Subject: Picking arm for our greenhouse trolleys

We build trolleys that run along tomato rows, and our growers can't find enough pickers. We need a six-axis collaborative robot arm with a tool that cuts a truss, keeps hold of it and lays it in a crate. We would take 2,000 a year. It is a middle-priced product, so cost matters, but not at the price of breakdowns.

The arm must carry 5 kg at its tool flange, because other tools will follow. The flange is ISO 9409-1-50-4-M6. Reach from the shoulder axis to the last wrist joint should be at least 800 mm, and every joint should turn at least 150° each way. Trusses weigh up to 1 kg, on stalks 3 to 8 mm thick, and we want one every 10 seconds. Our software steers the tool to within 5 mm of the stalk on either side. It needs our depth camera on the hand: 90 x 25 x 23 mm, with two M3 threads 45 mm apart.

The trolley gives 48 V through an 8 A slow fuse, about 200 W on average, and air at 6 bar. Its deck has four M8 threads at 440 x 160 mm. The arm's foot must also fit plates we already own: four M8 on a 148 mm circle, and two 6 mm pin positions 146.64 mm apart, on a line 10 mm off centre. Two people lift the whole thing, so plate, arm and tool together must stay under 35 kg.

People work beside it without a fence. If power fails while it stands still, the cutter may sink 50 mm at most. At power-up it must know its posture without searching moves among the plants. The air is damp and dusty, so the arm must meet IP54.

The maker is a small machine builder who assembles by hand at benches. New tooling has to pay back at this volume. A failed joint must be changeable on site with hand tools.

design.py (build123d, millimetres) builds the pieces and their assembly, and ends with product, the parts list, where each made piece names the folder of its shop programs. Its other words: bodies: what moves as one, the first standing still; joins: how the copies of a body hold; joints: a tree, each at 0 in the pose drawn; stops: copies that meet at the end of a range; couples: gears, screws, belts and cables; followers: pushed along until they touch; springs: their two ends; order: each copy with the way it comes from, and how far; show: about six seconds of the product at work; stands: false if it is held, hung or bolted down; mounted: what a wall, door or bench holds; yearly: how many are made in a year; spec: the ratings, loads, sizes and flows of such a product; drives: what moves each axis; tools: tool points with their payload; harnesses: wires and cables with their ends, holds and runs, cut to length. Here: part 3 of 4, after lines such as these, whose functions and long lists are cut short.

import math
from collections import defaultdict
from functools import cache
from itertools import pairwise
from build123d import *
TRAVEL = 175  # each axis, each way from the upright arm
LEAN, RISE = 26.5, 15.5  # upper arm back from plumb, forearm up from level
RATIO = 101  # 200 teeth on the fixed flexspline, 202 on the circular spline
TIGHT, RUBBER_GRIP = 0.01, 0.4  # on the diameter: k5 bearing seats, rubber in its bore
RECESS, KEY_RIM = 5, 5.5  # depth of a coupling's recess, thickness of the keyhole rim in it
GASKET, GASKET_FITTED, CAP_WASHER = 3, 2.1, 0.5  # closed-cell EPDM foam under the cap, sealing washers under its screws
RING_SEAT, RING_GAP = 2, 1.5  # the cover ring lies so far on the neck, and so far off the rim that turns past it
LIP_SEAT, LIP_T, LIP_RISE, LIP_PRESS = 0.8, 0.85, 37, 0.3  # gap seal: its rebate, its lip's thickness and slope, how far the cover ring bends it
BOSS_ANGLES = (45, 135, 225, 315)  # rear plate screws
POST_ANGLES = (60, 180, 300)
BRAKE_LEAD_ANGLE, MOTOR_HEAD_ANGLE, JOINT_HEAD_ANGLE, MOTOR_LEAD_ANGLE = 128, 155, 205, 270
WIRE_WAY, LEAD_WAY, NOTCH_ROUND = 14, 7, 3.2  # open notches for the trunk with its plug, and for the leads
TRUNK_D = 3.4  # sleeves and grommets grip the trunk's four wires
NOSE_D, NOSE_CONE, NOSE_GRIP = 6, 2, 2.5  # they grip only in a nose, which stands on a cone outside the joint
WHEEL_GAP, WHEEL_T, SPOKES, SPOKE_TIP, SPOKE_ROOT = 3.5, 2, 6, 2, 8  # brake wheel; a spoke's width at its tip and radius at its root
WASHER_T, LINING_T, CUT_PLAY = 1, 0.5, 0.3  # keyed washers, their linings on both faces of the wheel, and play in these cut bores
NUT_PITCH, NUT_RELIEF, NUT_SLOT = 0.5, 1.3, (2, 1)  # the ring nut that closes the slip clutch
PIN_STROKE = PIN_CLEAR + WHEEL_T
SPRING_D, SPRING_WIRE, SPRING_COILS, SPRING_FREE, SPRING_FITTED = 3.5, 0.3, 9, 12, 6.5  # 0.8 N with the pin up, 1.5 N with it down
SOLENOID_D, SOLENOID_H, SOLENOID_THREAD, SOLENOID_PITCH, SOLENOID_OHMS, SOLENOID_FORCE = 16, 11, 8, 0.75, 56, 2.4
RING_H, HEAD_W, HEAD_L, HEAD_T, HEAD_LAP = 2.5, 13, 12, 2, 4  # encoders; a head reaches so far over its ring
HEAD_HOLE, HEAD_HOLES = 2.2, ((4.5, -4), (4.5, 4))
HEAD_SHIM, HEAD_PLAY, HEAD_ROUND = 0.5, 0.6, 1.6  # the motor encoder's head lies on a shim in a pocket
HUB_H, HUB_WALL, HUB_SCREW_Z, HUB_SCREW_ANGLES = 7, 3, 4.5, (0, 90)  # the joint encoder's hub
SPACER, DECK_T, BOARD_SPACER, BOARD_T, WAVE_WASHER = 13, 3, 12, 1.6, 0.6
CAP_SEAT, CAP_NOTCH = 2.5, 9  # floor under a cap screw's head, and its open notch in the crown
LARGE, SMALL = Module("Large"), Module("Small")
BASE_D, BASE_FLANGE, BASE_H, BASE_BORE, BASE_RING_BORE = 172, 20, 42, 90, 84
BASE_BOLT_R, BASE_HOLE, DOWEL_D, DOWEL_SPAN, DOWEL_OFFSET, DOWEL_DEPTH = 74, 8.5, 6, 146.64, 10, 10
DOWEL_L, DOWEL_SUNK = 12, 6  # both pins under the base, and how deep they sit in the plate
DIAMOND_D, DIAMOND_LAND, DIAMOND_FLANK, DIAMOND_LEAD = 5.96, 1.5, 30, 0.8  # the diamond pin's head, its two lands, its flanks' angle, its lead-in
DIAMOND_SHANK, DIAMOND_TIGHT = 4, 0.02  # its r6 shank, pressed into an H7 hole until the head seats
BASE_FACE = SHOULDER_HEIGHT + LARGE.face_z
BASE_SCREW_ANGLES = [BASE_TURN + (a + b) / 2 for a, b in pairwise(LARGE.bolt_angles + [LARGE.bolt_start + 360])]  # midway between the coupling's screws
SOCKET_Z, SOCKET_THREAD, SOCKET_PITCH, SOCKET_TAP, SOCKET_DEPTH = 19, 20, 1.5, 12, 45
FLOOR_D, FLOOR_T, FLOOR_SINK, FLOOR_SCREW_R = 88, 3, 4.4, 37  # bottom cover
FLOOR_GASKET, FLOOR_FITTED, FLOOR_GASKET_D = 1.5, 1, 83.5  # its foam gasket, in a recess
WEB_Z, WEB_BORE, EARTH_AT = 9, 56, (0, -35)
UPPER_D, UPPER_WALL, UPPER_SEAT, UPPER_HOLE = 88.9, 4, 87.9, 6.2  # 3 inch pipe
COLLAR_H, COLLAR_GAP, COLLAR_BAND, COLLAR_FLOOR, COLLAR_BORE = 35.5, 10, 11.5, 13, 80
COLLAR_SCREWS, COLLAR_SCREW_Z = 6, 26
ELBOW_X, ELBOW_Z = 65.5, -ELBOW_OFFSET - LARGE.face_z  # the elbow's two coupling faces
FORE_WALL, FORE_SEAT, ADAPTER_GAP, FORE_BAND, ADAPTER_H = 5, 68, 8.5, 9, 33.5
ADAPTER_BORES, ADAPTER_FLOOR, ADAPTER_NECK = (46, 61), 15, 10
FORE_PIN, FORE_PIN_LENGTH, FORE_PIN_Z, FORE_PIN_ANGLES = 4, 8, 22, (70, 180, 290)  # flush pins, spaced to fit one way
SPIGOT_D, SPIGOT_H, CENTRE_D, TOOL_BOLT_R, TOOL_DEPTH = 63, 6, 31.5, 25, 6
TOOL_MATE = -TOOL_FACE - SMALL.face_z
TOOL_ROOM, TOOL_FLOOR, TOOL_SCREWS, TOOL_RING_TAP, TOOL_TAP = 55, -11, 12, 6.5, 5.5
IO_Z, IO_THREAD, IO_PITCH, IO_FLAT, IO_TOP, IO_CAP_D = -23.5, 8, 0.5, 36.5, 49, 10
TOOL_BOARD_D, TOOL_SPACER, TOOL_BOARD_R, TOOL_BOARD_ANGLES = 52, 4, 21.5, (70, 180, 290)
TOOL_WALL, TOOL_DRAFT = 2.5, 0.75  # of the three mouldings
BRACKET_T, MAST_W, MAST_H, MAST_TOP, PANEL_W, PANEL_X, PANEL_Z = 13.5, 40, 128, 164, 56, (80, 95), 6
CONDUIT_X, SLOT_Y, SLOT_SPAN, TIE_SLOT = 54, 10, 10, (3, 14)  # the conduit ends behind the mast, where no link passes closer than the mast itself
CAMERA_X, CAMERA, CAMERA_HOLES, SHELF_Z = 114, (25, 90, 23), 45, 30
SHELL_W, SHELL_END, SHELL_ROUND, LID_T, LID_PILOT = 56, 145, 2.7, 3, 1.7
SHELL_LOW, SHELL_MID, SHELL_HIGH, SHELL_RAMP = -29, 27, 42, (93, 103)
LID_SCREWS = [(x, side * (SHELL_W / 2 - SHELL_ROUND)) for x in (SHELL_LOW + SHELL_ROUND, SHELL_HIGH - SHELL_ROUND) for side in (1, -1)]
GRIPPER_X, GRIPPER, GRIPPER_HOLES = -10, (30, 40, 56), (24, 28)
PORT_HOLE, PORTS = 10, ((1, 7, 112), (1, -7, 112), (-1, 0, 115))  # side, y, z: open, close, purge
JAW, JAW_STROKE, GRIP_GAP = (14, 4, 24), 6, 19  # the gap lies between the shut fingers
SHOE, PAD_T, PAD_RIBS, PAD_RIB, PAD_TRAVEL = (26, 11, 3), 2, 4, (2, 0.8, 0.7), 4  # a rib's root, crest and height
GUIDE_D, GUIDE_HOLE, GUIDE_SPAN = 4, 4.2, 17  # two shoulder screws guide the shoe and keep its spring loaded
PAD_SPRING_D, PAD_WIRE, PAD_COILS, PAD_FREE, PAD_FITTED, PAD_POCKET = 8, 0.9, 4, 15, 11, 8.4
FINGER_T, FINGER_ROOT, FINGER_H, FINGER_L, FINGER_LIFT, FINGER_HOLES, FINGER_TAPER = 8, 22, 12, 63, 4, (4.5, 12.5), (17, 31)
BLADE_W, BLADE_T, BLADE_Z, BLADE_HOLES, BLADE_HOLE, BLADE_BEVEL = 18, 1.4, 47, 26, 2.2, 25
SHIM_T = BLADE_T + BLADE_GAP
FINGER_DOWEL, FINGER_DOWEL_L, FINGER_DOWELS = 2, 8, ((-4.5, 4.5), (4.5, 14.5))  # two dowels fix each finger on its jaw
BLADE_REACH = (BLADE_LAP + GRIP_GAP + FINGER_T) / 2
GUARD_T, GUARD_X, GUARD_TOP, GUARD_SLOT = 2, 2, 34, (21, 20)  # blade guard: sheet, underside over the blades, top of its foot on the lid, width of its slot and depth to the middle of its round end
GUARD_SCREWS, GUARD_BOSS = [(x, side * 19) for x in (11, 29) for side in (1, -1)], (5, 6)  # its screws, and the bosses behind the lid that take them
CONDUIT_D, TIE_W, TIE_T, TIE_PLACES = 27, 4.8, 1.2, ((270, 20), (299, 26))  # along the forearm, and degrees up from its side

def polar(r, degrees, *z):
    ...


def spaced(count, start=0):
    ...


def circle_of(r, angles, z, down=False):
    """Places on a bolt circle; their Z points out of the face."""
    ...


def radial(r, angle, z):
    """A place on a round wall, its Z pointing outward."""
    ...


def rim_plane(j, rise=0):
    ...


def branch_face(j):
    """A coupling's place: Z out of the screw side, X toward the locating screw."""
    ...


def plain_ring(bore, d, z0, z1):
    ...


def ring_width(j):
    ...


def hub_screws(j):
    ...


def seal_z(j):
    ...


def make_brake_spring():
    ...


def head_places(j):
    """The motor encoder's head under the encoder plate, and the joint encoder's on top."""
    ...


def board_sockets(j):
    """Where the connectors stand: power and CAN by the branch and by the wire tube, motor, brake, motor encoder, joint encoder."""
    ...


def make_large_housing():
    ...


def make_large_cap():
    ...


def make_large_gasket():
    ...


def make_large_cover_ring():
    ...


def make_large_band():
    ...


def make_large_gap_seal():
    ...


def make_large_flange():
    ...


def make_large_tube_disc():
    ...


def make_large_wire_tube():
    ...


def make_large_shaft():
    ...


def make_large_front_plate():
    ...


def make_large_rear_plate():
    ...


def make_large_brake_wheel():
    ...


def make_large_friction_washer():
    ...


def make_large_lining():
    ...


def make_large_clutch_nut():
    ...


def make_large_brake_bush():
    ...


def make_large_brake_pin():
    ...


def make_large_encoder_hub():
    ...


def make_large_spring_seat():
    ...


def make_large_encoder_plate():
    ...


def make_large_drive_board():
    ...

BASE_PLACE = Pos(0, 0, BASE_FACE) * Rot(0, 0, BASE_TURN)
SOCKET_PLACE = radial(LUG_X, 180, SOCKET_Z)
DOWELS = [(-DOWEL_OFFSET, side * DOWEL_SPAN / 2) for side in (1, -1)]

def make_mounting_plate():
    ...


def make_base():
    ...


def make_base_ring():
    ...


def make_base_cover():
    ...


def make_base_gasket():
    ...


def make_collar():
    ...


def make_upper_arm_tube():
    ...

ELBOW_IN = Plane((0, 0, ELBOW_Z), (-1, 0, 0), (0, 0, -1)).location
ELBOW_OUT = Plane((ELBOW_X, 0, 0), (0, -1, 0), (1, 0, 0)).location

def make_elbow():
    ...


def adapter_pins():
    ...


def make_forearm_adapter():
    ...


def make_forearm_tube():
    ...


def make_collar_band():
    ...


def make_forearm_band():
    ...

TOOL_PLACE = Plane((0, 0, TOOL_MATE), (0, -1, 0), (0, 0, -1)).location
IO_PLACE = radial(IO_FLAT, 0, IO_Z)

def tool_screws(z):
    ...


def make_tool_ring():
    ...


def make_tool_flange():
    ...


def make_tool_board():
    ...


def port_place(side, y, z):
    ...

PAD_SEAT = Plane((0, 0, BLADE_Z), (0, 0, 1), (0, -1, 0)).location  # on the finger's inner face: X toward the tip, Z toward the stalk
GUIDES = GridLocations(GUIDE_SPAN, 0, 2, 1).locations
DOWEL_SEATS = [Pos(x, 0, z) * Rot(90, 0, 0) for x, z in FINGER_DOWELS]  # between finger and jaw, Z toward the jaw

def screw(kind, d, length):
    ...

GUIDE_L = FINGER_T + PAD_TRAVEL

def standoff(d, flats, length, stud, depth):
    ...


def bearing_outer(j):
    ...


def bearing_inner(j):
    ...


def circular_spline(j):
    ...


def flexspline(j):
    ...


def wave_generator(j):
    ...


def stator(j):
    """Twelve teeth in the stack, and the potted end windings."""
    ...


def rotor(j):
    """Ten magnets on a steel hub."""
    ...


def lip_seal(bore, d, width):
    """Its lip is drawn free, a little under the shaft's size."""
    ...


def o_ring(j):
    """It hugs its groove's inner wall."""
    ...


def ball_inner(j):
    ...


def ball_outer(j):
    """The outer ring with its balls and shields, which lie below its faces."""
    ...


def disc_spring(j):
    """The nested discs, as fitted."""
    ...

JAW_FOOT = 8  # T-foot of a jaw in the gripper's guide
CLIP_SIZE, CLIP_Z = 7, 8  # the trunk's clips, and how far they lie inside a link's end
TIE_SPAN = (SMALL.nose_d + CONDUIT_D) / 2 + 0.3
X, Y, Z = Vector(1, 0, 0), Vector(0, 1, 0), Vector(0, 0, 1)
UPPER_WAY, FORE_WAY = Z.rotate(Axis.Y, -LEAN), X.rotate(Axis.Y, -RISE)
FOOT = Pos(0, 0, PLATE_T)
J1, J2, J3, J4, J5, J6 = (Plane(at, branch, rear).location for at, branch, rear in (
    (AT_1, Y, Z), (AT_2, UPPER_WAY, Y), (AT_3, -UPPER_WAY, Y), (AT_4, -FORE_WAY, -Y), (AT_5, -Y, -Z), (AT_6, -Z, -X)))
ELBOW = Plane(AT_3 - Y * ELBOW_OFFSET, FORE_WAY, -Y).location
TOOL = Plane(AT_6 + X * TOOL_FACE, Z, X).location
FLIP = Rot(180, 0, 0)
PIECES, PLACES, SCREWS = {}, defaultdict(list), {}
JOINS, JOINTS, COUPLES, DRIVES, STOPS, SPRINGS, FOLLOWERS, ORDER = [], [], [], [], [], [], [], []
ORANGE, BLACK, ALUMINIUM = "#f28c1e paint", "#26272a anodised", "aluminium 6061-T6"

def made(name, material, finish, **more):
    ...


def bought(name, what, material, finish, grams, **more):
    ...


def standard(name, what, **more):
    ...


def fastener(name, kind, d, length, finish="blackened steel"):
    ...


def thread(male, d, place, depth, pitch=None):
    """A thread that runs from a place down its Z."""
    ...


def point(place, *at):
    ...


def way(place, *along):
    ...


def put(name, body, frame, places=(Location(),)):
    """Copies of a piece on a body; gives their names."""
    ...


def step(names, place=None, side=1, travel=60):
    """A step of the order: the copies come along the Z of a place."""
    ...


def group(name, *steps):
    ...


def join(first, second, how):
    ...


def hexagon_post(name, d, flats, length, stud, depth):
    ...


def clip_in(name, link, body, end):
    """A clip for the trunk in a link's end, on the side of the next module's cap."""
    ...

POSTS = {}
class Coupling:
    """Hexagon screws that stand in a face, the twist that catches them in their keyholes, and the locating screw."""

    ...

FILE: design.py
class Joint:
    """One joint module: its copies, its motion, and how it is built on the bench."""

    def __init__(m, name, j, frame, mate, case, output, angle, carried=False):
        m.name, m.j, m.frame, m.case, m.output = name, j, frame, case, output
        m.out = mate * Pos(0, 0, -j.face_z)
        m.coupling = Coupling(j, mate, output)
        m.pin_place, m.coil_place = (frame * Rot(0, 0, j.brake_angle) * Pos(r, 0, z) for r, z in ((j.pin_r, 0), (j.coil_r, j.deck_top)))
        m.steps = []
        m.motor()
        m.gear()
        m.brake_and_encoders()
        m.board_and_cap()
        on, moves = (output, case) if carried else (case, output)
        axis = way(frame, 0, 0, 1 if carried else -1)
        JOINTS.append({"name": name, "type": "hinge", "on": on, "moves": moves, "at": point(frame, 0, 0, (j.race_z + j.brim_z) / 2),
                       "axis": axis, "range": [-TRAVEL - angle, TRAVEL - angle]})
        JOINTS.append({"name": f"{name} rotor", "type": "hinge", "on": case, "moves": f"{name} rotor", "at": point(frame, 0, 0, j.rear_z), "axis": axis})
        JOINTS.append({"name": f"{name} slip clutch", "type": "hinge", "on": f"{name} rotor", "moves": f"{name} brake wheel",
                       "at": point(frame, 0, 0, j.wheel_z + WHEEL_T / 2), "axis": axis, "holds_by": m.lining + m.wheel})
        for slide, at in ((f"{name} brake", point(m.coil_place)), (f"{name} brake pin", point(m.pin_place, 0, 0, j.back_z))):
            JOINTS.append({"name": slide, "type": "slide", "on": case, "moves": slide, "at": at, "axis": way(frame), "range": [0, PIN_STROKE]})
        FOLLOWERS.append({"joint": f"{name} brake pin", "between": m.pin + m.plunger, "toward": 1})
        STOPS.extend({"joint": f"{name} brake", "at": at, "between": m.plunger + m.solenoid} for at in (0, PIN_STROKE))
        COUPLES.append({"follows": f"{name} rotor", "drive": name, "ratio": -RATIO if carried else RATIO,
                        "between": m.cam + (m.flex if carried else m.spline), "unit": True})
        DRIVES.append({"joint": name, "by": m.stator + m.rotor, "rated": j.rated, "peak": j.peak, "speed": j.speed, "brake": True})
        DRIVES.append({"joint": f"{name} brake", "by": m.solenoid + m.plunger, "rated": SOLENOID_FORCE, "peak": SOLENOID_FORCE, "speed": 100})

    def fit(m, names, side, travel=110):
        """From the cap's side, or with -1 from the output's."""
        m.steps.append(step(names, m.frame, side, travel))
        return names

    def nut_thread(m, male):
        end = m.j.ring_z + RING_H
        return thread(male, m.j.nut_thread, Pos(0, 0, end), end - m.j.nut_z - NUT_RELIEF * male, NUT_PITCH)

    def motor(m):
        j, n, size, frame, case, spin = m.j, m.j.name, m.j.size, m.frame, m.case, f"{m.name} rotor"
        motor = (f"frameless brushless motor {j.stator_d} mm, 48 V, {j.motor_torque} N m at {j.amps} A rms, "
                 f"peak {j.motor_peak} N m at {j.peak_amps} A rms")
        m.housing = put(made(f"{n} housing", "aluminium A380", ORANGE), case, frame)
        m.steps.append(step(m.housing))
        m.stator = m.fit(put(bought(f"{n} stator", motor, "copper", "copper", size(760, 160)), case, frame), -1)
        m.rear_plate = put(made(f"{n} rear plate", ALUMINIUM, "aluminium"), case, frame)
        bush = put(made(f"{n} brake bush", "phosphor bronze", "bronze"), case, m.pin_place)
        join(bush, m.rear_plate, "press")
        m.fit(group(f"{m.name} rear plate", step(m.rear_plate), step(bush, frame, 1, 20)), 1)
        m.fit(put(fastener(f"{n} rear plate screw", "ISO4762", 3, j.rear_screw), case, frame, circle_of(j.boss_r, BOSS_ANGLES, j.back_z)), 1)
        washer = bought(f"{n} wave washer", f"bearing preload wave washer for {j.ball}, free height 1.5", "spring steel", "steel", size(0.8, 0.5))
        m.fit(put(washer, case, frame, Pos(0, 0, j.rear_z + j.ball_w)), -1)
        m.shaft = put(made(f"{n} shaft", "steel C45", "steel", threads=[m.nut_thread(True)]), spin, frame)
        m.rotor = put(bought(f"{n} rotor", motor, "steel", "nickel", size(275, 50)), spin, frame)
        seats = [Pos(0, 0, j.seat_z - j.ball_w), Pos(0, 0, j.rear_z)]
        inner = put(standard(f"{n} ball bearing inner", f"BEARING {j.ball}"), spin, frame, seats)
        outer = put(standard(f"{n} ball bearing outer", f"BEARING {j.ball}"), case, frame, seats)
        m.fit(group(f"{m.name} shaft", step(m.shaft), step(m.rotor, frame, -1, 90),
                    step([inner[0], outer[0]], frame, -1), step([inner[1], outer[1]], frame, 1)), -1, 120)
        plate = put(made(f"{n} front plate", ALUMINIUM, "aluminium"), case, frame)
        seal = bought(f"{n} shaft seal", f"rotary shaft seal {j.shaft_d} x {j.seal_d} x {j.seal_w}", "rubber NBR", "black rubber", size(3, 1))
        seal = put(seal, case, frame, Pos(0, 0, seal_z(j)))
        m.fit(group(f"{m.name} front plate", step(plate), step(seal, frame, 1, 25)), -1)
        join(m.stator, m.housing, "glue")
        join(m.rotor, m.shaft, "glue")
        join(inner, m.shaft, "press")
        join(outer[:1], plate, "glue")
        join(seal, plate, "press")

    def gear(m):
        j, n, size, frame, case, output = m.j, m.j.name, m.j.size, m.frame, m.case, m.output
        unit = f"strain wave reducer, hat type, high torque, size {j.gear_size}, ratio 100, with crossed roller bearing"
        threads = [thread(False, j.bolt, at, 2.75 * j.bolt) for at in circle_of(j.out_r, j.out_angles, j.race_z, down=True)]
        m.spline = put(bought(f"{n} circular spline", unit, "steel", "steel", size(210, 48)), output, m.out)
        m.cam = put(bought(f"{n} wave generator", unit, "steel", "steel", size(190, 42)), f"{m.name} rotor", frame)
        m.flex = put(bought(f"{n} flexspline", unit, "steel", "steel", size(115, 40)), case, frame)
        m.fit(m.cam + m.flex + m.spline + put(bought(f"{n} roller bearing outer", unit, "steel", "steel", size(400, 145)), case, frame)
              + put(bought(f"{n} output seal", unit, "rubber NBR", "black rubber", size(3, 2)), case, frame, Pos(0, 0, j.race_z + 0.5))
              + put(bought(f"{n} roller bearing inner", unit, "steel", "steel", size(420, 130), threads=threads), output, m.out), -1)
        # The gear's grease is shut in by three lip seals, by the retaining compound in the wave generator's bore, and by sealant on its bolted faces
        join(m.cam, m.shaft, "glue")
        seal = bought(f"{n} tube seal", f"rotary shaft seal {j.tube_d} x {j.tube_seal_d} x {j.tube_seal_w}", "rubber NBR", "black rubber", size(3, 1))
        join(m.fit(put(seal, f"{m.name} rotor", frame, Pos(0, 0, j.cam_front)), -1), m.cam, "press")
        m.fit(put(fastener(f"{n} reducer screw", "ISO4762", j.bolt, j.gear_screw), case, frame,
                  circle_of(j.gear_r, j.gear_angles, j.race_z + 0.5, down=True)), -1)
        m.fit(put(made(f"{n} band", "rubber NBR", "black rubber"), case, frame, Pos(0, 0, j.neck_z + RING_SEAT)), -1)
        m.fit(put(made(f"{n} cover ring", "acetal (POM)", "black plastic"), case, frame, Pos(0, 0, j.neck_z + RING_SEAT - ring_width(j))), -1)
        m.flange = put(made(f"{n} flange", "aluminium 7075-T6", BLACK), output, m.out)
        lip = put(made(f"{n} gap seal", "rubber NBR", "black rubber"), output, m.out, Pos(0, 0, j.face_z + KEY_RIM - LIP_SEAT))
        cord = put(standard(f"{n} O-ring", f"ORING {j.o_ring_bore}x{j.cord}"), output, m.out, Pos(0, 0, j.face_z + j.groove_depth - j.cord / 2))
        join(lip, m.flange, "glue")
        m.fit(group(f"{m.name} flange", step(m.flange), step(lip, frame, 1, 20), step(cord, frame, -1, 10)), -1)
        m.fit(put(fastener(f"{n} flange screw", "ISO4762", j.bolt, j.out_screw), output, m.out,
                  circle_of(j.out_r, j.out_angles, j.face_z + j.out_sink, down=True)), -1)
        m.tube = put(made(f"{n} wire tube", "stainless steel 304", "stainless steel"), output, m.out)
        disc = put(made(f"{n} tube disc", ALUMINIUM, "aluminium"), output, m.out)
        join(disc, m.tube, "glue")
        m.fit(group(f"{m.name} wire tube", step(m.tube), step(disc, frame, -1, 20)), -1, 140)
        m.fit(put(fastener("Tube disc screw", "ISO10642", 2.5, 6, "stainless steel"), output, m.out,
                  circle_of(j.disc_r, spaced(4), j.face_z, down=True)), -1)
        sleeve = bought(f"{n} wire sleeve", f"slit silicone strain relief bush {TRUNK_D} x {j.tube_bore}", "silicone", "white plastic", size(1.1, 0.4))
        m.sleeve = m.fit(put(sleeve, output, m.out, Pos(0, 0, j.face_z) * FLIP), -1)
        join(m.sleeve, m.tube, "press")

    def brake_and_encoders(m):
        j, n, size, frame, case = m.j, m.j.name, m.j.size, m.frame, m.case
        spin, brake = f"{m.name} rotor", f"{m.name} brake"
        m.fit(put(made(f"{n} spring seat", "free-cutting steel 11SMnPb30", "steel"), spin, frame), 1)
        cones = f"{j.cones} x disc spring {j.cone_d} x {j.cone_bore} x {j.cone_t}, free height {j.cone_free}, {j.cone_force} N at {j.cone_fitted}"
        m.fit(put(bought(f"{n} disc spring", cones, "spring steel", "blackened steel", size(5.6, 1.2)), spin, frame, Pos(0, 0, j.cone_z)), 1)
        # A lined washer lies on each face of the wheel
        faces = [Pos(0, 0, j.wheel_z) * FLIP, Pos(0, 0, j.wheel_z + WHEEL_T)]
        linings = put(made(f"{n} lining", "phenolic laminate", "brown plastic"), spin, frame, faces)
        washers = put(made(f"{n} friction washer", "stainless steel 304", "stainless steel"), spin, frame, [at * Pos(0, 0, LINING_T) for at in faces])
        lined = []
        for k, at in enumerate(faces):
            join([linings[k]], [washers[k]], "glue")
            lined.append(group(f"{m.name} lined washer {k + 1}", step([washers[k]]), step([linings[k]], frame * at, -1, 10)))
        m.lining = linings[:1]
        m.fit(lined[0], 1)
        m.wheel = m.fit(put(made(f"{n} brake wheel", "stainless steel 420", "stainless steel"), f"{m.name} brake wheel", frame,
                            Pos(0, 0, j.wheel_z) * Rot(0, 0, j.brake_angle + 180 / SPOKES)), 1)  # the pin goes in midway between two spokes
        m.fit(lined[1], 1)
        nut = put(made(f"{n} clutch nut", "free-cutting steel 11SMnPb30", "steel", threads=[m.nut_thread(False)]), spin, frame)
        ring = bought(f"{n} motor encoder ring", f"absolute magnetic ring {j.nut_spigot} x {j.ring_d}", "steel", "dark grey plastic", size(15, 4))
        ring = put(ring, spin, frame, Pos(0, 0, j.ring_z))
        join(ring, nut, "glue")
        m.fit(group(f"{m.name} clutch nut", step(nut), step(ring, frame, 1, 10)), 1)
        m.fit(put(hexagon_post("Encoder spacer", 3, 5.5, SPACER, 5, 7), case, frame, circle_of(j.post_r, POST_ANGLES, j.back_z)), 1)
        seat = m.pin_place * Pos(0, 0, j.spring_z)
        spring = m.fit(put(made("Brake spring", "spring steel", "steel"), case, seat), 1)
        SPRINGS.append({"copy": spring[0], "from": [case, point(seat)], "to": [f"{brake} pin", point(seat, 0, 0, SPRING_FITTED)]})
        m.pin = m.fit(put(made(f"{n} brake pin", "alloy steel 42CrMo4", "steel"), f"{brake} pin", m.pin_place), 1)
        coil = f"low-profile push solenoid {SOLENOID_D} mm, {SOLENOID_OHMS} ohm, 48 V to pull in, 1.5 W to hold"
        m.solenoid = put(bought("Brake solenoid", coil, "steel", "zinc steel", 14,
                                threads=[thread(True, SOLENOID_THREAD, Location(), DECK_T, SOLENOID_PITCH)]), case, m.coil_place)
        m.plunger = put(bought("Brake plunger", coil, "steel", "steel", 2.2), brake, m.coil_place)
        m.deck = put(made(f"{n} encoder plate", ALUMINIUM, "aluminium"), case, frame, Pos(0, 0, j.deck_z))
        bush = bought(f"{n} tail bush", f"flanged polymer bush {j.tube_d} x {j.tube_d + 2} x {DECK_T + 1}", "acetal (POM)", "grey plastic", 0.3)
        bush = put(bush, case, frame, Pos(0, 0, j.deck_z))
        join(bush, m.deck, "press")
        under, over = (frame * place for place in head_places(j))
        # Both encoders are absolute. The motor ring's angle to the magnets is stored at the bench test, so the drive has its full torque
        # as soon as it wakes, and lifts the spoke off the pin before the brake opens
        head = "absolute magnetic read head 3.3 V, SSI, with leads"
        shim = put(made("Head shim", "PET", "white plastic"), case, under, Pos(0, 0, -HEAD_SHIM))
        m.motor_head = put(bought("Motor encoder head", head, "FR4", "green plastic", 1), case, under)
        m.joint_head = put(bought("Joint encoder head", head, "FR4", "green plastic", 1), case, over)
        holes = [Pos(x, y, HEAD_T) for x, y in HEAD_HOLES]
        screws = [put(fastener("Encoder screw", "ISO7045", 2, 5, "stainless steel"), case, place, holes) for place in (under, over)]
        m.fit(group(f"{m.name} encoder plate", step(m.deck), step(bush, frame), step(shim, under), step(m.motor_head, under), step(screws[0], under),
                    step(m.joint_head, over), step(screws[1], over), step(m.solenoid + m.plunger, frame)), 1)
        # The joint encoder tells which turn the motor is on; the motor's encoder, through the gear, gives the fine angle
        seat = frame * Pos(0, 0, j.hub_z) * Rot(0, 0, JOINT_HEAD_ANGLE)
        hub = put(made(f"{n} encoder hub", ALUMINIUM, "aluminium"), m.output, seat)
        ring = bought(f"{n} joint encoder ring", f"absolute magnetic ring {j.hub_spigot} x {j.ring_d}", "steel", "dark grey plastic", size(20, 6))
        ring = put(ring, m.output, seat)
        join(ring, hub, "glue")
        m.fit(group(f"{m.name} encoder hub", step(hub), step(ring, frame, -1, 10)), 1)
        for place in hub_screws(j):
            at = seat * place * Pos(0, 0, -0.02)
            m.steps.append(step(put(fastener("Hub screw", "ISO4026", 2.5, HUB_WALL), m.output, at), at, 1, 8))

    def board_and_cap(m):
        j, n, frame, case = m.j, m.j.name, m.frame, m.case
        m.fit(put(hexagon_post("Board spacer", 2.5, 4.5, BOARD_SPACER, 4, 6), case, frame, circle_of(j.board_r, j.board_angles, j.deck_top)), 1)
        m.fit(put(hexagon_post(f"{n} cap post", 3, 5.5, j.post, 8, 8), case, frame, circle_of(j.post_r, POST_ANGLES, j.deck_top)), 1)
        m.board = put(made(f"{n} drive board", "FR4", "green plastic"), case, frame, Pos(0, 0, j.board_z))
        m.fit(m.board, 1)
        m.fit(put(fastener("Board screw", "ISO7045", 2.5, 5, "stainless steel"), case, frame, circle_of(j.board_r, j.board_angles, j.board_top)), 1)
        relief = bought(f"{n} board grommet", f"strain relief grommet {TRUNK_D} x {j.board_hole} for a {BOARD_T} mm panel", "rubber EPDM", "black rubber", 0.4)
        m.grommet = m.fit(put(relief, case, frame, Pos(0, 0, j.board_top)), 1)
        join(m.grommet, m.board, "snap")
        seats = circle_of(j.post_r, POST_ANGLES, j.post_top + CAP_SEAT)
        m.closing = [step(put(made(f"{n} gasket", "foam", "black rubber"), case, frame, rim_plane(j).location), frame, 1, 70),
                     step(put(made(f"{n} cap", "PC-ABS", "#2a2b2e plastic"), case, frame), frame, 1, 70),
                     step(put(bought("Cap washer", "sealing washer 3.2 x 5.8 x 0.5", "PA6", "black plastic", 0.01), case, frame, seats), frame, 1, 30),
                     step(put(fastener("Cap screw", "ISO4762", 3, 8), case, frame * Pos(0, 0, CAP_WASHER), seats), frame, 1, 30)]

    def built(m, coupling):
        """The finished module, with the screws of that coupling standing in its branch."""
        return group(f"{m.name} module", *m.steps, coupling.screws_in())


BIG, LITTLE = branch_face(LARGE), branch_face(SMALL)
M1 = Joint("J1", LARGE, J1, FOOT * BASE_PLACE, "shoulder", "base", 0, carried=True)
M2 = Joint("J2", LARGE, J2, J1 * BIG, "upper arm", "shoulder", -LEAN, carried=True)
M3 = Joint("J3", LARGE, J3, ELBOW * ELBOW_IN, "upper arm", "forearm", RISE - LEAN - 90)
M4 = Joint("J4", SMALL, J4, J5 * LITTLE, "forearm", "wrist 1", RISE - 90)
M5 = Joint("J5", SMALL, J5, J6 * LITTLE, "wrist 1", "wrist 2", -90)
M6 = Joint("J6", SMALL, J6, TOOL * TOOL_PLACE, "wrist 2", "wrist 3", 0)
MODULES = (M1, M2, M3, M4, M5, M6)

# ---------------------------------------------------------------- base
HOME, INLET, UNDER = Location(), FOOT * SOCKET_PLACE, FOOT * Pos(0, 0, FLOOR_SINK - FLOOR_FITTED) * FLIP
mounting_plate = put(made("Mounting plate", ALUMINIUM, "aluminium"), "base", FOOT)
# The round dowel places the base and the diamond pin clocks it: its lands face square to the line between the two
DIAMOND = f"diamond locating pin, hardened and ground, shank {DIAMOND_SHANK} r6, head {DIAMOND_D} with lands of {DIAMOND_LAND}, {DOWEL_L} long"
base_dowels = (put(standard("Dowel", f"ISO2338 {DOWEL_D}x{DOWEL_L}"), "base", FOOT, Pos(*DOWELS[0], -DOWEL_SUNK))
               + put(bought("Diamond pin", DIAMOND, "tool steel O1", "steel", 1.5), "base", FOOT, Pos(*DOWELS[1])))
join(base_dowels, mounting_plate, "press")  # both holes are reamed; the m6 dowel is drawn at its nominal size
base = put(made("Base", ALUMINIUM, "#26272a paint"), "base", FOOT)
supply_socket = put(bought("Supply socket", "M23 panel socket, 6 poles, 28 A, M20 x 1.5 rear thread, with potted leads", "brass C360", "blackened steel", 60,
                           threads=[thread(True, SOCKET_THREAD, HOME, 9, SOCKET_PITCH)]), "base", INLET)
earth_screw = put(fastener("Earth screw", "ISO7045", 4, 5, "stainless steel"), "base", FOOT, Pos(*EARTH_AT, WEB_Z + 0.8))
base_bolts = put(fastener("Base bolt", "ISO7380", 8, 35, "stainless steel"), "base", FOOT, circle_of(BASE_BOLT_R, spaced(4, 45), BASE_FLANGE))
base_unit = group(
    "base", step(base), step(supply_socket, INLET), step(earth_screw, FOOT),
    step(put(made("Base gasket", "foam", "black rubber"), "base", UNDER, Pos(0, 0, -FLOOR_FITTED)), UNDER),
    step(put(made("Base cover", "aluminium 5052-H32", "aluminium"), "base", UNDER), UNDER),
    step(put(fastener("Base cover screw", "ISO10642", 3, 8), "base", UNDER, circle_of(FLOOR_SCREW_R, spaced(4, 45), FLOOR_T)), UNDER),
    step(put(made("Base ring", ALUMINIUM, BLACK), "base", FOOT), FOOT),
    step(put(fastener("Base ring screw", "ISO10642", 4, 16), "base", FOOT, circle_of(LARGE.bolt_r, BASE_SCREW_ANGLES, BASE_FACE)), FOOT),
    M1.coupling.screws_in())

# ---------------------------------------------------------------- upper arm
lower, upper = Coupling(LARGE, J2 * BIG, "upper arm"), Coupling(LARGE, J3 * BIG, "upper arm")
upper_tube = put(made("Upper arm tube", ALUMINIUM, ORANGE), "upper arm", lower.place, Pos(0, 0, COLLAR_FLOOR))
steps, upper_clips = [step(upper_tube)], []
for end in (lower.place, upper.place):
    collar = put(made("Collar", ALUMINIUM, BLACK), "upper arm", end)
    join(collar, upper_tube, "glue")
    upper_clips.append(clip_in("Collar clip", collar, "upper arm", end))
    steps += [step(collar, end, -1), step(upper_clips[-1], end, -1, 20)]
    for angle in spaced(COLLAR_SCREWS):
        at = end * radial(UPPER_D / 2 - UPPER_WALL + 12, angle, COLLAR_SCREW_Z)
        steps.append(step(put(fastener("Collar screw", "ISO4026", 6, 12), "upper arm", at), at, 1, 25))
    steps.append(step(put(made("Collar band", "rubber NBR", "black rubber"), "upper arm", end, Pos(0, 0, RECESS)), end, -1))
upper_arm = group("upper arm", *steps)

# ---------------------------------------------------------------- elbow and forearm
near, far = Coupling(SMALL, ELBOW * ELBOW_OUT, "forearm"), Coupling(SMALL, J4 * LITTLE, "forearm")
elbow = put(made("Elbow", "aluminium A356", ORANGE), "forearm", ELBOW)
elbow_unit = group("elbow", step(elbow), M3.coupling.screws_in(), near.screws_in())
fore_tube = put(made("Forearm tube", ALUMINIUM, ORANGE), "forearm", near.place, Pos(0, 0, ADAPTER_GAP))
steps = [step(fore_tube)]
for end in (near.place, far.place):
    adapter = put(made("Forearm adapter", ALUMINIUM, BLACK), "forearm", end)
    join(adapter, fore_tube, "glue")
    steps.append(step(adapter, end, -1))
    # Driven in while the glue is wet, the pins clock the adapter and hold it if the bond lets go; their ends are touched up with paint
    for at in adapter_pins():
        pin = put(bought("Forearm pin", f"grooved pin ISO 8740 {FORE_PIN} x {FORE_PIN_LENGTH}", "stainless steel 303", ORANGE, 0.8), "forearm", end, at)
        join(pin, adapter, "press")
        join(pin, fore_tube, "press")
        steps.append(step(pin, end * at, 1, 15))
    steps.append(step(put(made("Forearm band", "rubber NBR", "black rubber"), "forearm", end, Pos(0, 0, RECESS)), end, -1))
TIES = [Plane(ELBOW.position + FORE_WAY * along, -Y, FORE_WAY).location * Rot(0, 0, -angle) for along, angle in TIE_PLACES]
ties = put(bought("Conduit tie", "cable tie 4.8 x 370", "PA6", "white plastic", 2, flexible=True), "forearm", HOME, TIES)
join(ties, fore_tube, "tie")
fore_clip = clip_in("Adapter clip", adapter, "forearm", far.place)
forearm = group("forearm", *steps, step(fore_clip, far.place, -1, 20))

# ---------------------------------------------------------------- tool end
HAND, BACK = "wrist 3", TOOL * FLIP
tool_flange = put(made("Tool flange", ALUMINIUM, BLACK), HAND, TOOL)
io_socket = put(bought("Tool socket", "M8 panel socket, 8 pins, with leads", "brass C360", "nickel", 6,
                       threads=[thread(True, IO_THREAD, HOME, 6, IO_PITCH), thread(True, IO_THREAD, Pos(0, 0, 9), 7, 1)]), HAND, TOOL * IO_PLACE)
io_cap = put(bought("Tool socket cap", "M8 knurled protective cap", "brass C360", "nickel", 3,
                    threads=[thread(False, IO_THREAD, Pos(0, 0, 8.5), 8.5, 1)]), HAND, TOOL * IO_PLACE, Pos(0, 0, 2))
TOOL_BOARD = BACK * Pos(0, 0, TOOL_SPACER - TOOL_FLOOR)
tool_board = put(made("Tool board", "FR4", "green plastic"), HAND, TOOL_BOARD)
tool_board_screws = put(fastener("Tool board screw", "ISO7045", 2.5, 4, "stainless steel"), HAND, TOOL_BOARD, circle_of(TOOL_BOARD_R, TOOL_BOARD_ANGLES, BOARD_T))
tool_end = group(
    "tool end", step(tool_flange),
    step(put(hexagon_post("Tool board spacer", 2.5, 4.5, TOOL_SPACER, 4, 3), HAND, BACK, circle_of(TOOL_BOARD_R, TOOL_BOARD_ANGLES, -TOOL_FLOOR)), BACK),
    step(tool_board, BACK), step(io_socket, TOOL * IO_PLACE), step(io_cap, TOOL * IO_PLACE), step(tool_board_screws, BACK),
    step(put(made("Tool ring", "aluminium 7075-T6", BLACK), HAND, TOOL), BACK),
    step(put(fastener("Tool ring screw", "ISO10642", 2.5, 12, "stainless steel"), HAND, TOOL, tool_screws(TOOL_MATE)), BACK),
    M6.coupling.screws_in())

# ---------------------------------------------------------------- picking tool
dowel = put("Dowel", HAND, TOOL, Pos(TOOL_BOLT_R, 0, -TOOL_DEPTH))
join(dowel, tool_flange, "press")
bracket = put(made("Tool bracket", "PBT-GF30", "#1e6fe0 plastic"), HAND, TOOL)
shell = put(made("Tool shell", "PBT-GF30", "#dfe3d2 plastic"), HAND, TOOL)
limiters = put(bought("Tool sleeve", "compression limiter for M6, 8 x 16", "steel", "zinc steel", 2), HAND, TOOL, circle_of(TOOL_BOLT_R, spaced(4, 45), 0))
tool_bolts = put(fastener("Tool bolt", "ISO4762", 6, 22), HAND, TOOL, circle_of(TOOL_BOLT_R, spaced(4, 45), BRACKET_T + TOOL_WALL))
CAMERA_PLACE = TOOL * Pos(CAMERA_X, 0, BRACKET_T)
camera_holes = [Pos(0, side * CAMERA_HOLES / 2) * FLIP for side in (1, -1)]
depth_camera = put(bought("Camera", "stereo depth camera, USB 5 V 3.5 W", ALUMINIUM, "aluminium", 72,
                          threads=[thread(False, 3, at, 8) for at in camera_holes]), HAND, CAMERA_PLACE)
camera_screws = put(fastener("Camera screw", "ISO4762", 3, 20), HAND, TOOL * Pos(CAMERA_X, 0, 0), camera_holes)
LID = TOOL * Pos(0, 0, SHELL_END + LID_T)
gripper_holes = [Pos(GRIPPER_X, 0) * at for at in GridLocations(*GRIPPER_HOLES, 2, 2).locations]
GRIPPER_UNIT = "pneumatic gripper cylinder, two parallel jaws with dowel holes, 6 bar, 6 mm a jaw, 120 N, with purge port"
gripper_body = put(bought("Gripper", GRIPPER_UNIT, ALUMINIUM, "aluminium", 160,
                          threads=[thread(False, 3, Pos(0, 0, SHELL_END) * at, 8) for at in gripper_holes]
                          + [thread(False, 5, port_place(*port), 6) for port in PORTS]), HAND, TOOL)
jaws, finger_steps = [], []
for name, turn, raised in (("near jaw", 0, False), ("far jaw", 180, True)):
    at = LID * Pos(GRIPPER_X, 0, FINGER_LIFT) * Rot(0, 0, turn) * Pos(0, GRIP_GAP / 2 + JAW_STROKE)
    outward = at * Rot(-90, 0, 0)
    edge = Plane(point(at, 0, FINGER_T / 2, BLADE_Z), Vector(way(outward)).cross(Z), Z).location * Pos(0, 0, FINGER_H / 2)
    top = edge * Pos(0, 0, BLADE_T + SHIM_T * raised)
    slide = put(bought("Gripper jaw", GRIPPER_UNIT, "steel", "blackened steel", 14,
                       threads=[thread(False, 3, Pos(0, 0, z) * Rot(-90, 0, 0), JAW[1]) for z in FINGER_HOLES]), name, at)
    jaws += slide
    finger = put(made("Finger", ALUMINIUM, BLACK), name, at)
    dowels = put(standard("Finger dowel", f"ISO2338 {FINGER_DOWEL}x{FINGER_DOWEL_L}"), name, at, [seat * Pos(0, 0, JAW[1] - 0.5 - FINGER_DOWEL_L) for seat in DOWEL_SEATS])
    join(dowels, finger, "press")  # m6 dowels in reamed holes, drawn at their nominal size
    floating, back, seat = name.replace("jaw", "pad"), at * PAD_SEAT * Pos(0, 0, PAD_TRAVEL), at * PAD_SEAT * Pos(0, 0, PAD_TRAVEL - PAD_FITTED)
    shoe = put(made("Pad shoe", "stainless steel 304", "stainless steel"), floating, back)
    pad = put(made("Finger pad", "rubber NBR", "black rubber"), floating, back)
    join(pad, shoe, "glue")
    spring = put(made("Pad spring", "stainless steel 304", "stainless steel"), name, seat)
    guides = put(bought("Pad guide", f"shoulder screw {GUIDE_D} x {GUIDE_L}, M3", "stainless steel 303", "stainless steel", 2.2,
                        threads=[thread(True, 3, HOME, SHOE[2])]), floating, back * FLIP, GUIDES)
    SPRINGS.append({"copy": spring[0], "from": [name, point(seat)], "to": [floating, point(back)]})
    finger_steps += [
        step(group(f"{name} finger", step(finger), step(dowels, back, 1, 10), step(spring, back, 1, 20),
                   step(group(floating, step(shoe), step(pad, back, 1, 10)), back, 1, 20), step(guides, outward, 1, 25)), outward),
        step(put(fastener("Finger screw", "ISO4762", 3, 12), name, at, [Pos(0, FINGER_T, z) * Rot(-90, 0, 0) for z in FINGER_HOLES]), outward)]
    if raised:
        finger_steps.append(step(put(made("Blade shim", "stainless steel 420", "stainless steel"), name, edge), edge))
    # The upper blade lies flat side down, the lower one flat side up
    lie = Pos(0, 0, -BLADE_T) if raised else Rot(0, 180, 0)
    finger_steps += [
        step(put(made("Blade", "stainless steel 420", "steel"), name, top, lie * Pos(0, -BLADE_REACH)), top),
        step(put(fastener("Blade screw", "ISO4762", 2, 8, "stainless steel"), name, top, GridLocations(BLADE_HOLES, 0, 2, 1).locations), top)]
    JOINTS.append({"name": name, "type": "slide", "on": HAND, "moves": name, "at": point(at, 0, -JAW[1] / 2, -LID_T - FINGER_LIFT - JAW_FOOT / 2),
                   "axis": way(outward, 0, 0, -1), "range": [0, JAW_STROKE]})
    STOPS.extend({"joint": name, "at": end, "between": slide + gripper_body} for end in (0, JAW_STROKE))
    JOINTS.append({"name": floating, "type": "slide", "on": name, "moves": floating, "at": point(at * PAD_SEAT * GUIDES[0], 0, 0, -FINGER_T / 2),
                   "axis": way(outward), "range": [0, PAD_TRAVEL]})
    STOPS.extend({"joint": floating, "at": end, "between": [meets[0], finger[0]]} for end, meets in ((0, guides), (PAD_TRAVEL, shoe)))
    DRIVES.append({"joint": name, "by": gripper_body + slide, "rated": 120, "peak": 120, "speed": 100})
cutter = group("cutter", step(gripper_body + jaws), step(put(made("Tool lid", "PBT-GF30", "#dfe3d2 plastic"), HAND, TOOL, Pos(0, 0, SHELL_END)), TOOL),
               step(put(fastener("Gripper screw", "ISO4762", 3, 10), HAND, LID, gripper_holes), TOOL), *finger_steps)
lid_screws = put(fastener("Lid screw", "TAPPING", 2.2, 9.5, "stainless steel"), HAND, LID, [Pos(*at) for at in LID_SCREWS])
blade_guard = put(made("Blade guard", "aluminium 5052-H32", ORANGE), HAND, LID)
guard_screws = put("Lid screw", HAND, LID, [Pos(*at, GUARD_T) for at in GUARD_SCREWS])
FITTING_LENGTHS = {1: SHELL_HIGH + 6 - GRIPPER_X - GRIPPER[0] / 2, -1: 10}
fittings, fitting_steps = [], []
for port in PORTS:
    length, at = FITTING_LENGTHS[port[0]], TOOL * port_place(*port)
    fitting = bought("Long air fitting" if port[0] > 0 else "Short air fitting", f"push-in fitting M5 for 4 mm hose, {length:g} long",
                     "brass C360", "nickel", round(length / 3), threads=[thread(True, 5, HOME, 4)])
    fittings += put(fitting, HAND, at)
    fitting_steps.append(step(fittings[-1:], at))

# ---------------------------------------------------------------- the arm goes together from the base out
# Steel screws go in with medium thread locker; those of couplings, flanges and reducers are of class 10.9 or better.
# Coupling screws are drawn up to 3 N m (M4) and 1.3 N m (M3): 4.3 and 2.4 kN, or 170 MPa under their washers.
# The four couplings of the arm tubes, and the seats of base ring and tool ring, get flange sealant; both panel sockets come with their O-rings.
# Each band is lifted and each cover ring slid back while a spanner tightens the coupling; the order leaves them in place
branches = (M2.coupling, lower, upper, far, M4.coupling, M5.coupling)
units = [m.built(coupling) for m, coupling in zip(MODULES, branches)]
ORDER += [step(mounting_plate), step(base_dowels, FOOT), step(base_unit, FOOT), step(base_bolts, FOOT),
          *M1.coupling.close(units[0], False), *M2.coupling.close(units[1], False),
          *lower.close(upper_arm, False), *upper.close(units[2], True), *M3.coupling.close(elbow_unit, True),
          *near.close(forearm, False), *far.close(units[3], True), *M4.coupling.close(units[4], True),
          *M5.coupling.close(units[5], True), *M6.coupling.close(tool_end, True),
          *[closing for m in MODULES for closing in m.closing],
          step(dowel, TOOL), step(bracket, TOOL), step(limiters, TOOL), step(shell, TOOL), step(tool_bolts, TOOL, 1, 160), step(cutter, TOOL, 1, 80),
          step(lid_screws, TOOL), step(blade_guard, TOOL, 1, 80), step(guard_screws, TOOL), *fitting_steps, step(depth_camera, TOOL), step(camera_screws, BACK, 1, 40),
          {"put": ties, "in_place": "tied"}]

# ================================================================ wiring
# 48 V, 200 W as a rule, 16 A for seconds: from the control box through the supply socket, then from board to board (Trunk 0 to 6).
#   The control box holds the braking resistor and an 8 A slow fuse. The whole trunk is AWG18, 9 A, and its plugs and terminals bear 9 A or more.
#   The stop button and its two contactors are there too. The motors slow, then this rail is cut and all brake pins rise.
#   If the rail opens and climbs past 56 V, each drive shorts its motor's windings; a suppressor on each board keeps it under the capacitors' 80 V.
#   Each brake solenoid runs on this rail behind its own 250 mA slow fuse, F1: 0.83 A for 30 ms, then chopped, 0.07 A rms in the fuse.
#   The coil lies between two switches, and either drops the brake. Q7 stays on for 0.2 s at most unless it is pulsed; if it shorts, F1 opens in seconds.
# 12 V, 1 A, from U8 on each drive board: gate drivers of the bridge (U2 to U4) and of the brake (U10).
# 3.3 V, 0.6 A, from U9: processor, CAN, current amplifiers and both encoders.
# 24 V, 0.8 A, from U3 on the tool board, behind its 1.5 A fuse: the tool socket (Tool leads).
# In each module: motor on J5 (Q1 to Q6; two leads and contacts a phase, 20 or 6 A for peaks of 15 or 4), brake on J6 (Q7, Q8),
#   motor encoder on J7, joint encoder on J8; J7 has a fifth, empty way, so that the two plugs can't be swapped.
# The camera takes USB 5 V, and the gripper 6 bar air, from the trolley through the conduit (Tool feed).
#   The trolley's 5/3 valve is fed through the stop circuit and vents both hoses without power, so a stop leaves the blades without force.
HARNESSES = []
POWER_WIRE, CAN_WIRE, FUSE = "AWG18 PTFE flex", "AWG26 twisted pair PTFE flex", 8  # fine-stranded, for 2000 degrees of twist a metre
LOOP = 11  # height of a wire's bow above the board


def port(board, ref, **more):
    return {"board": board[0], "ref": ref, **more}


def bus(first, second, plus="+48V"):
    """Red and black for 48 V, and a twisted blue and white pair for CAN, between two sets of four pins."""
    wires = ((plus, f"{POWER_WIRE} red", FUSE), ("GND", f"{POWER_WIRE} black", FUSE), ("CANH", f"{CAN_WIRE} white", 0.05), ("CANL", f"{CAN_WIRE} blue", 0.05))
    return [[net, start, end, kind, amps] for (net, kind, amps), start, end in zip(wires, first, second)]


def pins(*ends):
    return [f"{end}.{k + 1}" for end in ends for k in range(4 // len(ends))]


def twisted(*via):
    return {"via": list(via), "cover": "twisted"}

def into_branch(m, plugged, clip=None, bore=0, **closed):
    """A trunk's end that goes in at a module's branch window, plug and all, and up the open notches to its board as the coupling closes.
    Where it comes out of a long link, a clip holds it in the bore of that link's end."""
    j, at = m.j, lambda *p: point(m.frame, *p)
    x, sockets = j.way_x + j.size(6.5, 4.5), board_sockets(j)
    power, can, fork, held = (f"{m.name} {name}" for name in ("power", "can", "fork", "clip"))
    ends = {power: port(m.board, "J1", out=way(m.frame, 1, 0, 0), after=plugged[0]),
            can: port(m.board, "J3", keyed="both sockets are one bus", after=plugged[0])}
    holds = {fork: {"at": at(j.way_x + NOTCH_ROUND, 3, j.deck_z + DECK_T / 2), "along": way(m.frame)}}
    runs = [[fork, j.size(30, 28), at(x, sockets["J1"][1], j.board_z), power],
            twisted(fork, 45, at(x, sockets["J3"][1], j.board_top + 5), at(x - 5, sockets["J3"][1], j.board_top + 15), can)]
    if not clip:
        return ends, holds, runs, [fork, at(x + 3, 2, 4), at(j.face_x - 5, 0, 0)]
    holds[held] = {"by": clip[0], "at": at(j.face_x + CLIP_Z, 0, (bore - CLIP_SIZE) / 2), "along": way(m.frame, 1, 0, 0), **closed}
    return ends, holds, runs + [twisted(fork, j.size(28, 25), held)], [held]


def into_tube(m):
    """A trunk's end that is built into its module. The wires lie loose and slack in the wire tube, and grommet and sleeve are closed
    on them with the joint in the middle of its travel: 175 degrees on 135 or 103 mm are 1300 or 1700 degrees a metre."""
    j, at = m.j, lambda *p: point(m.frame, *p)
    sockets, top = board_sockets(j), j.board_top + j.size(20, 14)
    power, can, y = f"{m.name} power", f"{m.name} can", sockets["J2"][1]
    ends = {power: port(m.board, "J2", out=way(m.frame, 0, 1, 0)), can: port(m.board, "J4", fitted_in_place=True, keyed="both sockets are one bus")}
    nose = NOSE_CONE + NOSE_GRIP / 2
    holds = {"grommet": {"by": m.grommet[0], "at": at(0, 0, j.board_top + nose), "along": way(m.frame)},
             "sleeve": {"by": m.sleeve[0], "at": at(0, 0, j.face_z - nose), "along": way(m.frame)}}
    runs = [["grommet", j.size(70, 55), at(0, 8, top), at(0, y + 9, top), at(0, y + j.size(18, 15), top - j.size(8, 5)), power],
            twisted("grommet", j.size(44, 30), at(sockets["J4"][0] / 2, -1, top + 1), can),
            ["grommet", j.size(141, 108), "sleeve"]]
    return ends, holds, runs, ["sleeve"]


BASE_PLUG = {"by": "Mini-Fit 2x2", "at": point(FOOT, 0, 26, WEB_Z + 9)}


def into_base():
    """The first module is plugged to the supply socket's leads while it is held over the base."""
    ends = {"plug": {**BASE_PLUG, "out": [1, 0, 0], "mates": "Supply leads.plug", "after": units[0][0]}}
    return ends, {}, [], ["plug", point(FOOT, 30, 10, SOCKET_Z), point(FOOT, 18, -10, SOCKET_Z + 2)]


def into_tool():
    """The tool end is plugged while it is held off; the slack then lies in a turn over its board."""
    def slack(side, z):
        return [point(TOOL, x, side * y, z) for x, y in ((-10, 2), (-10, 14), (2, 16), (8, 4))]

    ends = {kind: port(tool_board, ref) for kind, ref in (("power", "J1"), ("can", "J2"))}
    return ends, {}, [["sleeve", 80, *slack(1, -31), "power"], twisted("sleeve", 85, *slack(-1, -32), "can")], []


def trunk(number, first, second, after, length=0, between=(), **net):
    (start, *outward), ends, runs = first[3], first[0] | second[0], first[2] + second[2]
    if second[3]:
        runs.append(twisted(start, length, *outward, *between, *second[3][::-1]))
    HARNESSES.append({"name": f"Trunk {number}", "after": after[0], "ends": ends, "holds": first[1] | second[1], "runs": runs,
                      "wires": bus(pins(*first[0]), pins(*second[0]), **net)})


# The socket comes wired; its plug and its earth lug pass the base's bore and turn freely as it is screwed in
M23_PINS = [f"socket.{k}" for k in (1, 2, 4, 5)]  # the six-pole M23 power insert has its PE contact in place of 3
HARNESSES.append({"name": "Supply leads", "after": supply_socket[0],
                  "ends": {"socket": {"on": supply_socket[0], "by": "lead", "at": point(INLET, -2, 0, -9), "out": way(INLET, 0, 0, -1),
                                      "row": way(INLET, 0, 1, 0), "pitch": 3},
                           "plug": {**BASE_PLUG, "out": [-1, 0, 0], "mates": "Trunk 0.plug"}},
                  "runs": [twisted("socket", 85, point(FOOT, -42, 0, SOCKET_Z), "plug")], "wires": bus(M23_PINS, pins("plug"))})
trunk(0, into_tube(M1), into_base(), M1.grommet, 110)
trunk(1, into_tube(M2), into_branch(M1, units[1]), M2.grommet, 56)
trunk(2, into_branch(M2, upper_arm, upper_clips[0], COLLAR_BORE), into_branch(M3, units[2], upper_clips[1], COLLAR_BORE), upper_clips[1], 275)
trunk(3, into_tube(M3), into_branch(M4, units[3], fore_clip, ADAPTER_BORES[0], after=forearm[0]), M3.grommet, 370,
      [point(ELBOW, 12, 0, -12), point(ELBOW, ELBOW_X, 0, 0)])
trunk(4, into_tube(M4), into_branch(M5, units[4]), M4.grommet, 36)
trunk(5, into_tube(M5), into_branch(M6, units[5]), M5.grommet, 36)
trunk(6, into_tube(M6), into_tool(), M6.grommet, plus="+48V>INLET")


def leads(m, name, copy, outlet, angle, ref, bow, length, wires, through=(), **cover):
    """A unit's own leads, which leave along the X of its outlet: out to the board's edge, up through the notch at that angle, and over into a socket."""
    j, place = m.j, m.frame * Rot(0, 0, angle)
    r, socket = j.notch_r + 2.6, math.hypot(*board_sockets(j)[ref])
    HARNESSES.append({"name": f"{m.name} {name}", "after": m.grommet[0],
                      "ends": {"unit": {"on": copy[0], "by": "lead", "at": point(m.frame * outlet), "out": way(m.frame * outlet, 1, 0, 0),
                                        "row": way(m.frame * outlet, 0, 1, 0)},
                               "board": port(m.board, ref, fitted_in_place=name == "motor")},
                      "runs": [{"via": ["unit", length, *(point(place, x, 0, z) for x, z in through), point(place, r, 0, j.board_z),
                                        point(place, (r + socket) / 2, 0, j.board_top + bow), "board"], **cover}],
                      "wires": [[net, f"unit.{k}", f"board.{k}", kind, amps] for k, (net, kind, amps) in enumerate(wires, 1)]})


for m in MODULES:
    j, fine = m.j, "AWG30 PTFE "
    head_r = j.ring_d / 2 + HEAD_L - HEAD_LAP
    outlet = Rot(0, 0, MOTOR_LEAD_ANGLE) * Pos(j.lead_r, 0, j.stack_end + j.winding) * Rot(0, -90, 0)
    leads(m, "motor", m.stator, outlet, MOTOR_LEAD_ANGLE, "J5", j.size(21, 14), j.size(76, 65),
          [(net, j.size("AWG20 PTFE ", "AWG24 PTFE ") + colour, j.amps / 2) for net, colour in zip("UVW", ("brown", "black", "grey")) for _ in range(2)],
          j.size([], [(j.lead_way_r - 1, j.sleeve_z + 1), (j.lead_way_r + 4, j.back_z + 1)]))
    outlet = Rot(0, 0, j.brake_angle) * Pos(j.coil_r, 0, j.deck_top + 3) * Rot(0, 0, j.size(0, 90)) * Pos(SOLENOID_D / 2, 0)
    leads(m, "brake", m.solenoid, outlet, BRAKE_LEAD_ANGLE, "J6", LOOP, j.size(38, 36),
          [("BRAKE_HIGH", fine + "red", 0.16), ("BRAKE_LOW", fine + "black", 0.16)])
    supply = [("+3V3", fine + "red", 0.03), ("GND", fine + "black", 0.03)]
    outlet = Rot(0, 0, MOTOR_HEAD_ANGLE) * Pos(head_r / math.cos(math.radians(j.head_shift)), 0, j.deck_z - HEAD_T + 0.4)
    leads(m, "motor encoder", m.motor_head, outlet, MOTOR_HEAD_ANGLE, "J7", LOOP, j.size(59, 43),
          supply + [("ROTOR_CLK", fine + "green", 0.01), ("ROTOR_DATA", fine + "white", 0.01)], cover="sleeve")
    outlet = Rot(0, 0, JOINT_HEAD_ANGLE) * Pos(head_r, 0, j.deck_top + HEAD_T - 0.4)
    leads(m, "joint encoder", m.joint_head, outlet, JOINT_HEAD_ANGLE, "J8", LOOP, j.size(48, 37),
          supply + [("JOINT_CLK", fine + "green", 0.01), ("JOINT_DATA", fine + "white", 0.01)])

HARNESSES.append({"name": "Earth lead", "after": earth_screw[0],
                  "ends": {"socket": {"on": supply_socket[0], "by": "lead", "at": point(INLET, 4.5, 0, -9), "out": way(INLET, 0, 0, -1)},
                           "stud": {"on": earth_screw[0], "by": "ring M4", "at": point(FOOT, *EARTH_AT, WEB_Z), "out": list(polar(1, 150, 0)), "row": [0, 0, 1]}},
                  "runs": [["socket", 85, "stud"]], "wires": [["PE", "socket.PE", "stud.1", "AWG18 silicone green-yellow"]]})
TOOL_LINES = {"GND": "white", "+24V": "brown", "IO0": "grey", "IO1": "blue", "IO2": "green", "IO3": "yellow", "AI0": "red", "AI1": "pink"}
M8_PINS = {"white": 1, "brown": 2, "green": 3, "yellow": 4, "grey": 5, "pink": 6, "blue": 7, "red": 8}  # IEC 61076-2-104, leads to DIN 47100
HARNESSES.append({"name": "Tool leads", "after": tool_board_screws[0],
                  "ends": {"socket": {"on": io_socket[0], "by": "lead", "at": point(TOOL * IO_PLACE, 0, 0, -6), "out": way(TOOL, -1, 0, 0), "row": way(TOOL, 0, 1, 0), "pitch": 0.6},
                           "board": port(tool_board, "J3", fitted_in_place=True)},
                  "runs": [["socket", 22, point(TOOL, 19, 0, -27.5), "board"]],
                  "wires": [[net, f"socket.{M8_PINS[colour]}", f"board.{k}", f"AWG30 PTFE {colour}", 0.8 if k < 3 else 0.1]
                            for k, (net, colour) in enumerate(TOOL_LINES.items(), 1)]})

# The conduit lies in a loose loop on the deck, rises to the forearm, where it is tied, and curls round the wrist.
# Only its weight keeps it at "deck": the arm draws the loop up as it reaches out, so both lengths are one free run
DECK_END, DECK_REST = [-125, 50, 36], [-225, -80, 38]
DECK_LOOP = [[-135, 140, 36], [-215, 170, 36], [-295, 110, 36], [-325, 15, 38], [-300, -52, 40]]
RISER = [[-190, -88, 38], [-125, -90, 62], [-72, -88, 128], [-36, -84, 211], [-18, -75, 316], [-10, -60, 435], [4, -42, 525], [32, -30, 570]]
# Near the ends of J4 to J6 this loop is bent tighter than the conduit bears: with this tool on, programs stay short of them
WRIST_LOOP = [[133, -55, 634], [175, -119, 650], [240, -175, 652], [316, -173, 645], [350, -108, 638], [325, -34, 652], [275, 30, 695]]
CONDUIT_END = (CONDUIT_X, SLOT_Y, -CONDUIT_D / 2 - 0.3)
TIED = [point(tie, TIE_SPAN, 0, 0) for tie in TIES]
hose_ends = {name: {"on": copy, "by": "fitting", "at": point(TOOL * port_place(*at), 0, 0, FITTING_LENGTHS[at[0]]), "out": way(TOOL * port_place(*at))}
             for name, copy, at in zip(("open", "close", "purge"), fittings, PORTS)}
HARNESSES.append({
    "name": "Tool feed",
    "ends": {"trolley": {"by": "open", "at": DECK_END, "out": [0.25, 1, 0]}, **hose_ends,
             "camera": {"on": depth_camera[0], "by": "USB-C", "at": point(CAMERA_PLACE, 0, CAMERA[1] / 2, 6), "out": way(TOOL, 0, 1, 0),
                        "row": way(TOOL), "exit": way(TOOL, -1, 0, 0)}},
    "holds": {"deck": {"at": DECK_REST, "along": [1, -0.15, 0]},
              "forearm": {"by": ties[0], "at": TIED[0], "along": [1, 0, 0.66]},
              "bracket": {"tie": bracket[0], "at": point(TOOL, *CONDUIT_END), "along": way(TOOL, 0.62, -1, 0.35)},
              "mast": {"tie": bracket[0], "at": point(TOOL, 68, -MAST_W / 2 - 4, BRACKET_T / 2), "along": way(TOOL, 0.4, 0, 1)}},
    "runs": [{"via": ["trolley", 560, *DECK_LOOP, "deck", 700, *RISER, "forearm", 690, TIED[1], *WRIST_LOOP, "bracket"], "cover": "conduit 20"},
             ["bracket", 60, point(TOOL, 63, -14, -14), "mast"],
             ["mast", 125, point(TOOL, 84, -4, 60), "open"], ["mast", 120, point(TOOL, 82, -16, 60), "close"],
             ["bracket", 265, point(TOOL, 55, -18, -12), point(TOOL, 30, -40, -10), point(TOOL, -15, -45, 5), point(TOOL, -56, -20, 60), "purge"],
             ["bracket", 150, point(TOOL, 82, -12, -12), point(TOOL, 90, 20, -12), point(TOOL, 72, 48, -6), "camera"]],
    "cables": [*({"kind": "PU hose 4x2.5 blue", "d": 4, "from": "trolley", "to": name} for name in hose_ends),
               {"kind": "USB robot cable black", "d": 4, "from": "trolley", "to": "camera", "amps": 0.7}]})


def copies(name, piece):
    return [place * piece for place in PLACES[name]]


def screws(name):
    return copies(name, screw(*SCREWS[name]))


def posts(name):
    return copies(name, standoff(*POSTS[name]))


if __name__ == "__main__":
    assembly = Compound(children=[
        *copies("Mounting plate", make_mounting_plate()),  # Mounting plate
        *copies("Base", make_base()),  # Base
        *copies("Base ring", make_base_ring()),  # Base ring
        *copies("Base cover", make_base_cover()),  # Base cover
        *copies("Base gasket", make_base_gasket()),  # Base gasket
        *copies("Collar", make_collar()),  # Collar
        *copies("Collar band", make_collar_band()),  # Collar band
        *copies("Upper arm tube", make_upper_arm_tube()),  # Upper arm tube
        *copies("Elbow", make_elbow()),  # Elbow
        *copies("Forearm adapter", make_forearm_adapter()),  # Forearm adapter
        *copies("Forearm band", make_forearm_band()),  # Forearm band
        *copies("Forearm tube", make_forearm_tube()),  # Forearm tube
        *copies("Tool ring", make_tool_ring()),  # Tool ring
        *copies("Tool flange", make_tool_flange()),  # Tool flange
        *copies("Tool board", make_tool_board()),  # Tool board
        *copies("Brake spring", make_brake_spring()),  # Brake spring
        *copies("Large housing", make_large_housing()),  # Large housing
        *copies("Large cap", make_large_cap()),  # Large cap
        *copies("Large gasket", make_large_gasket()),  # Large gasket
        *copies("Large cover ring", make_large_cover_ring()),  # Large cover ring
        *copies("Large band", make_large_band()),  # Large band
        *copies("Large gap seal", make_large_gap_seal()),  # Large gap seal
        *copies("Large O-ring", o_ring(LARGE)),  # Large O-ring
        *copies("Large flange", make_large_flange()),  # Large flange
        *copies("Large tube disc", make_large_tube_disc()),  # Large tube disc
        *copies("Large wire tube", make_large_wire_tube()),  # Large wire tube
        *copies("Large shaft", make_large_shaft()),  # Large shaft
        *copies("Large front plate", make_large_front_plate()),  # Large front plate
        *copies("Large rear plate", make_large_rear_plate()),  # Large rear plate
        *copies("Large brake wheel", make_large_brake_wheel()),  # Large brake wheel
        *copies("Large friction washer", make_large_friction_washer()),  # Large friction washer
        *copies("Large spring seat", make_large_spring_seat()),  # Large spring seat
        *copies("Large encoder plate", make_large_encoder_plate()),  # Large encoder plate
        *copies("Large drive board", make_large_drive_board()),  # Large drive board
        *copies("Large stator", stator(LARGE)),  # Large stator
        *copies("Large rotor", rotor(LARGE)),  # Large rotor
        *copies("Large wave generator", wave_generator(LARGE)),  # Large wave generator
        *copies("Large flexspline", flexspline(LARGE)),  # Large flexspline
        *copies("Large circular spline", circular_spline(LARGE)),  # Large circular spline
        *copies("Large roller bearing outer", bearing_outer(LARGE)),  # Large roller bearing outer
        *copies("Large roller bearing inner", bearing_inner(LARGE)),  # Large roller bearing inner
        *copies("Large output seal", lip_seal(LARGE.race_d, LARGE.race_d + 4, 2.5)),  # Large output seal
        *copies("Large shaft seal", lip_seal(LARGE.shaft_d, LARGE.seal_d + RUBBER_GRIP / 2, LARGE.seal_w)),  # Large shaft seal
        *copies("Large ball bearing inner", ball_inner(LARGE)),  # Large ball bearing inner
        *copies("Large ball bearing outer", ball_outer(LARGE)),  # Large ball bearing outer
        *copies("Large wave washer", plain_ring(LARGE.ball_d - 4, LARGE.ball_d - 0.4, 0, WAVE_WASHER)),  # Large wave washer
        *copies("Large disc spring", disc_spring(LARGE)),  # Large disc spring
        *copies("Large lining", make_large_lining()),  # Large lining
        *copies("Large clutch nut", make_large_clutch_nut()),  # Large clutch nut
        *copies("Large brake bush", make_large_brake_bush()),  # Large brake bush
        *copies("Large brake pin", make_large_brake_pin()),  # Large brake pin
        *copies("Large encoder hub", make_large_encoder_hub()),  # Large encoder hub
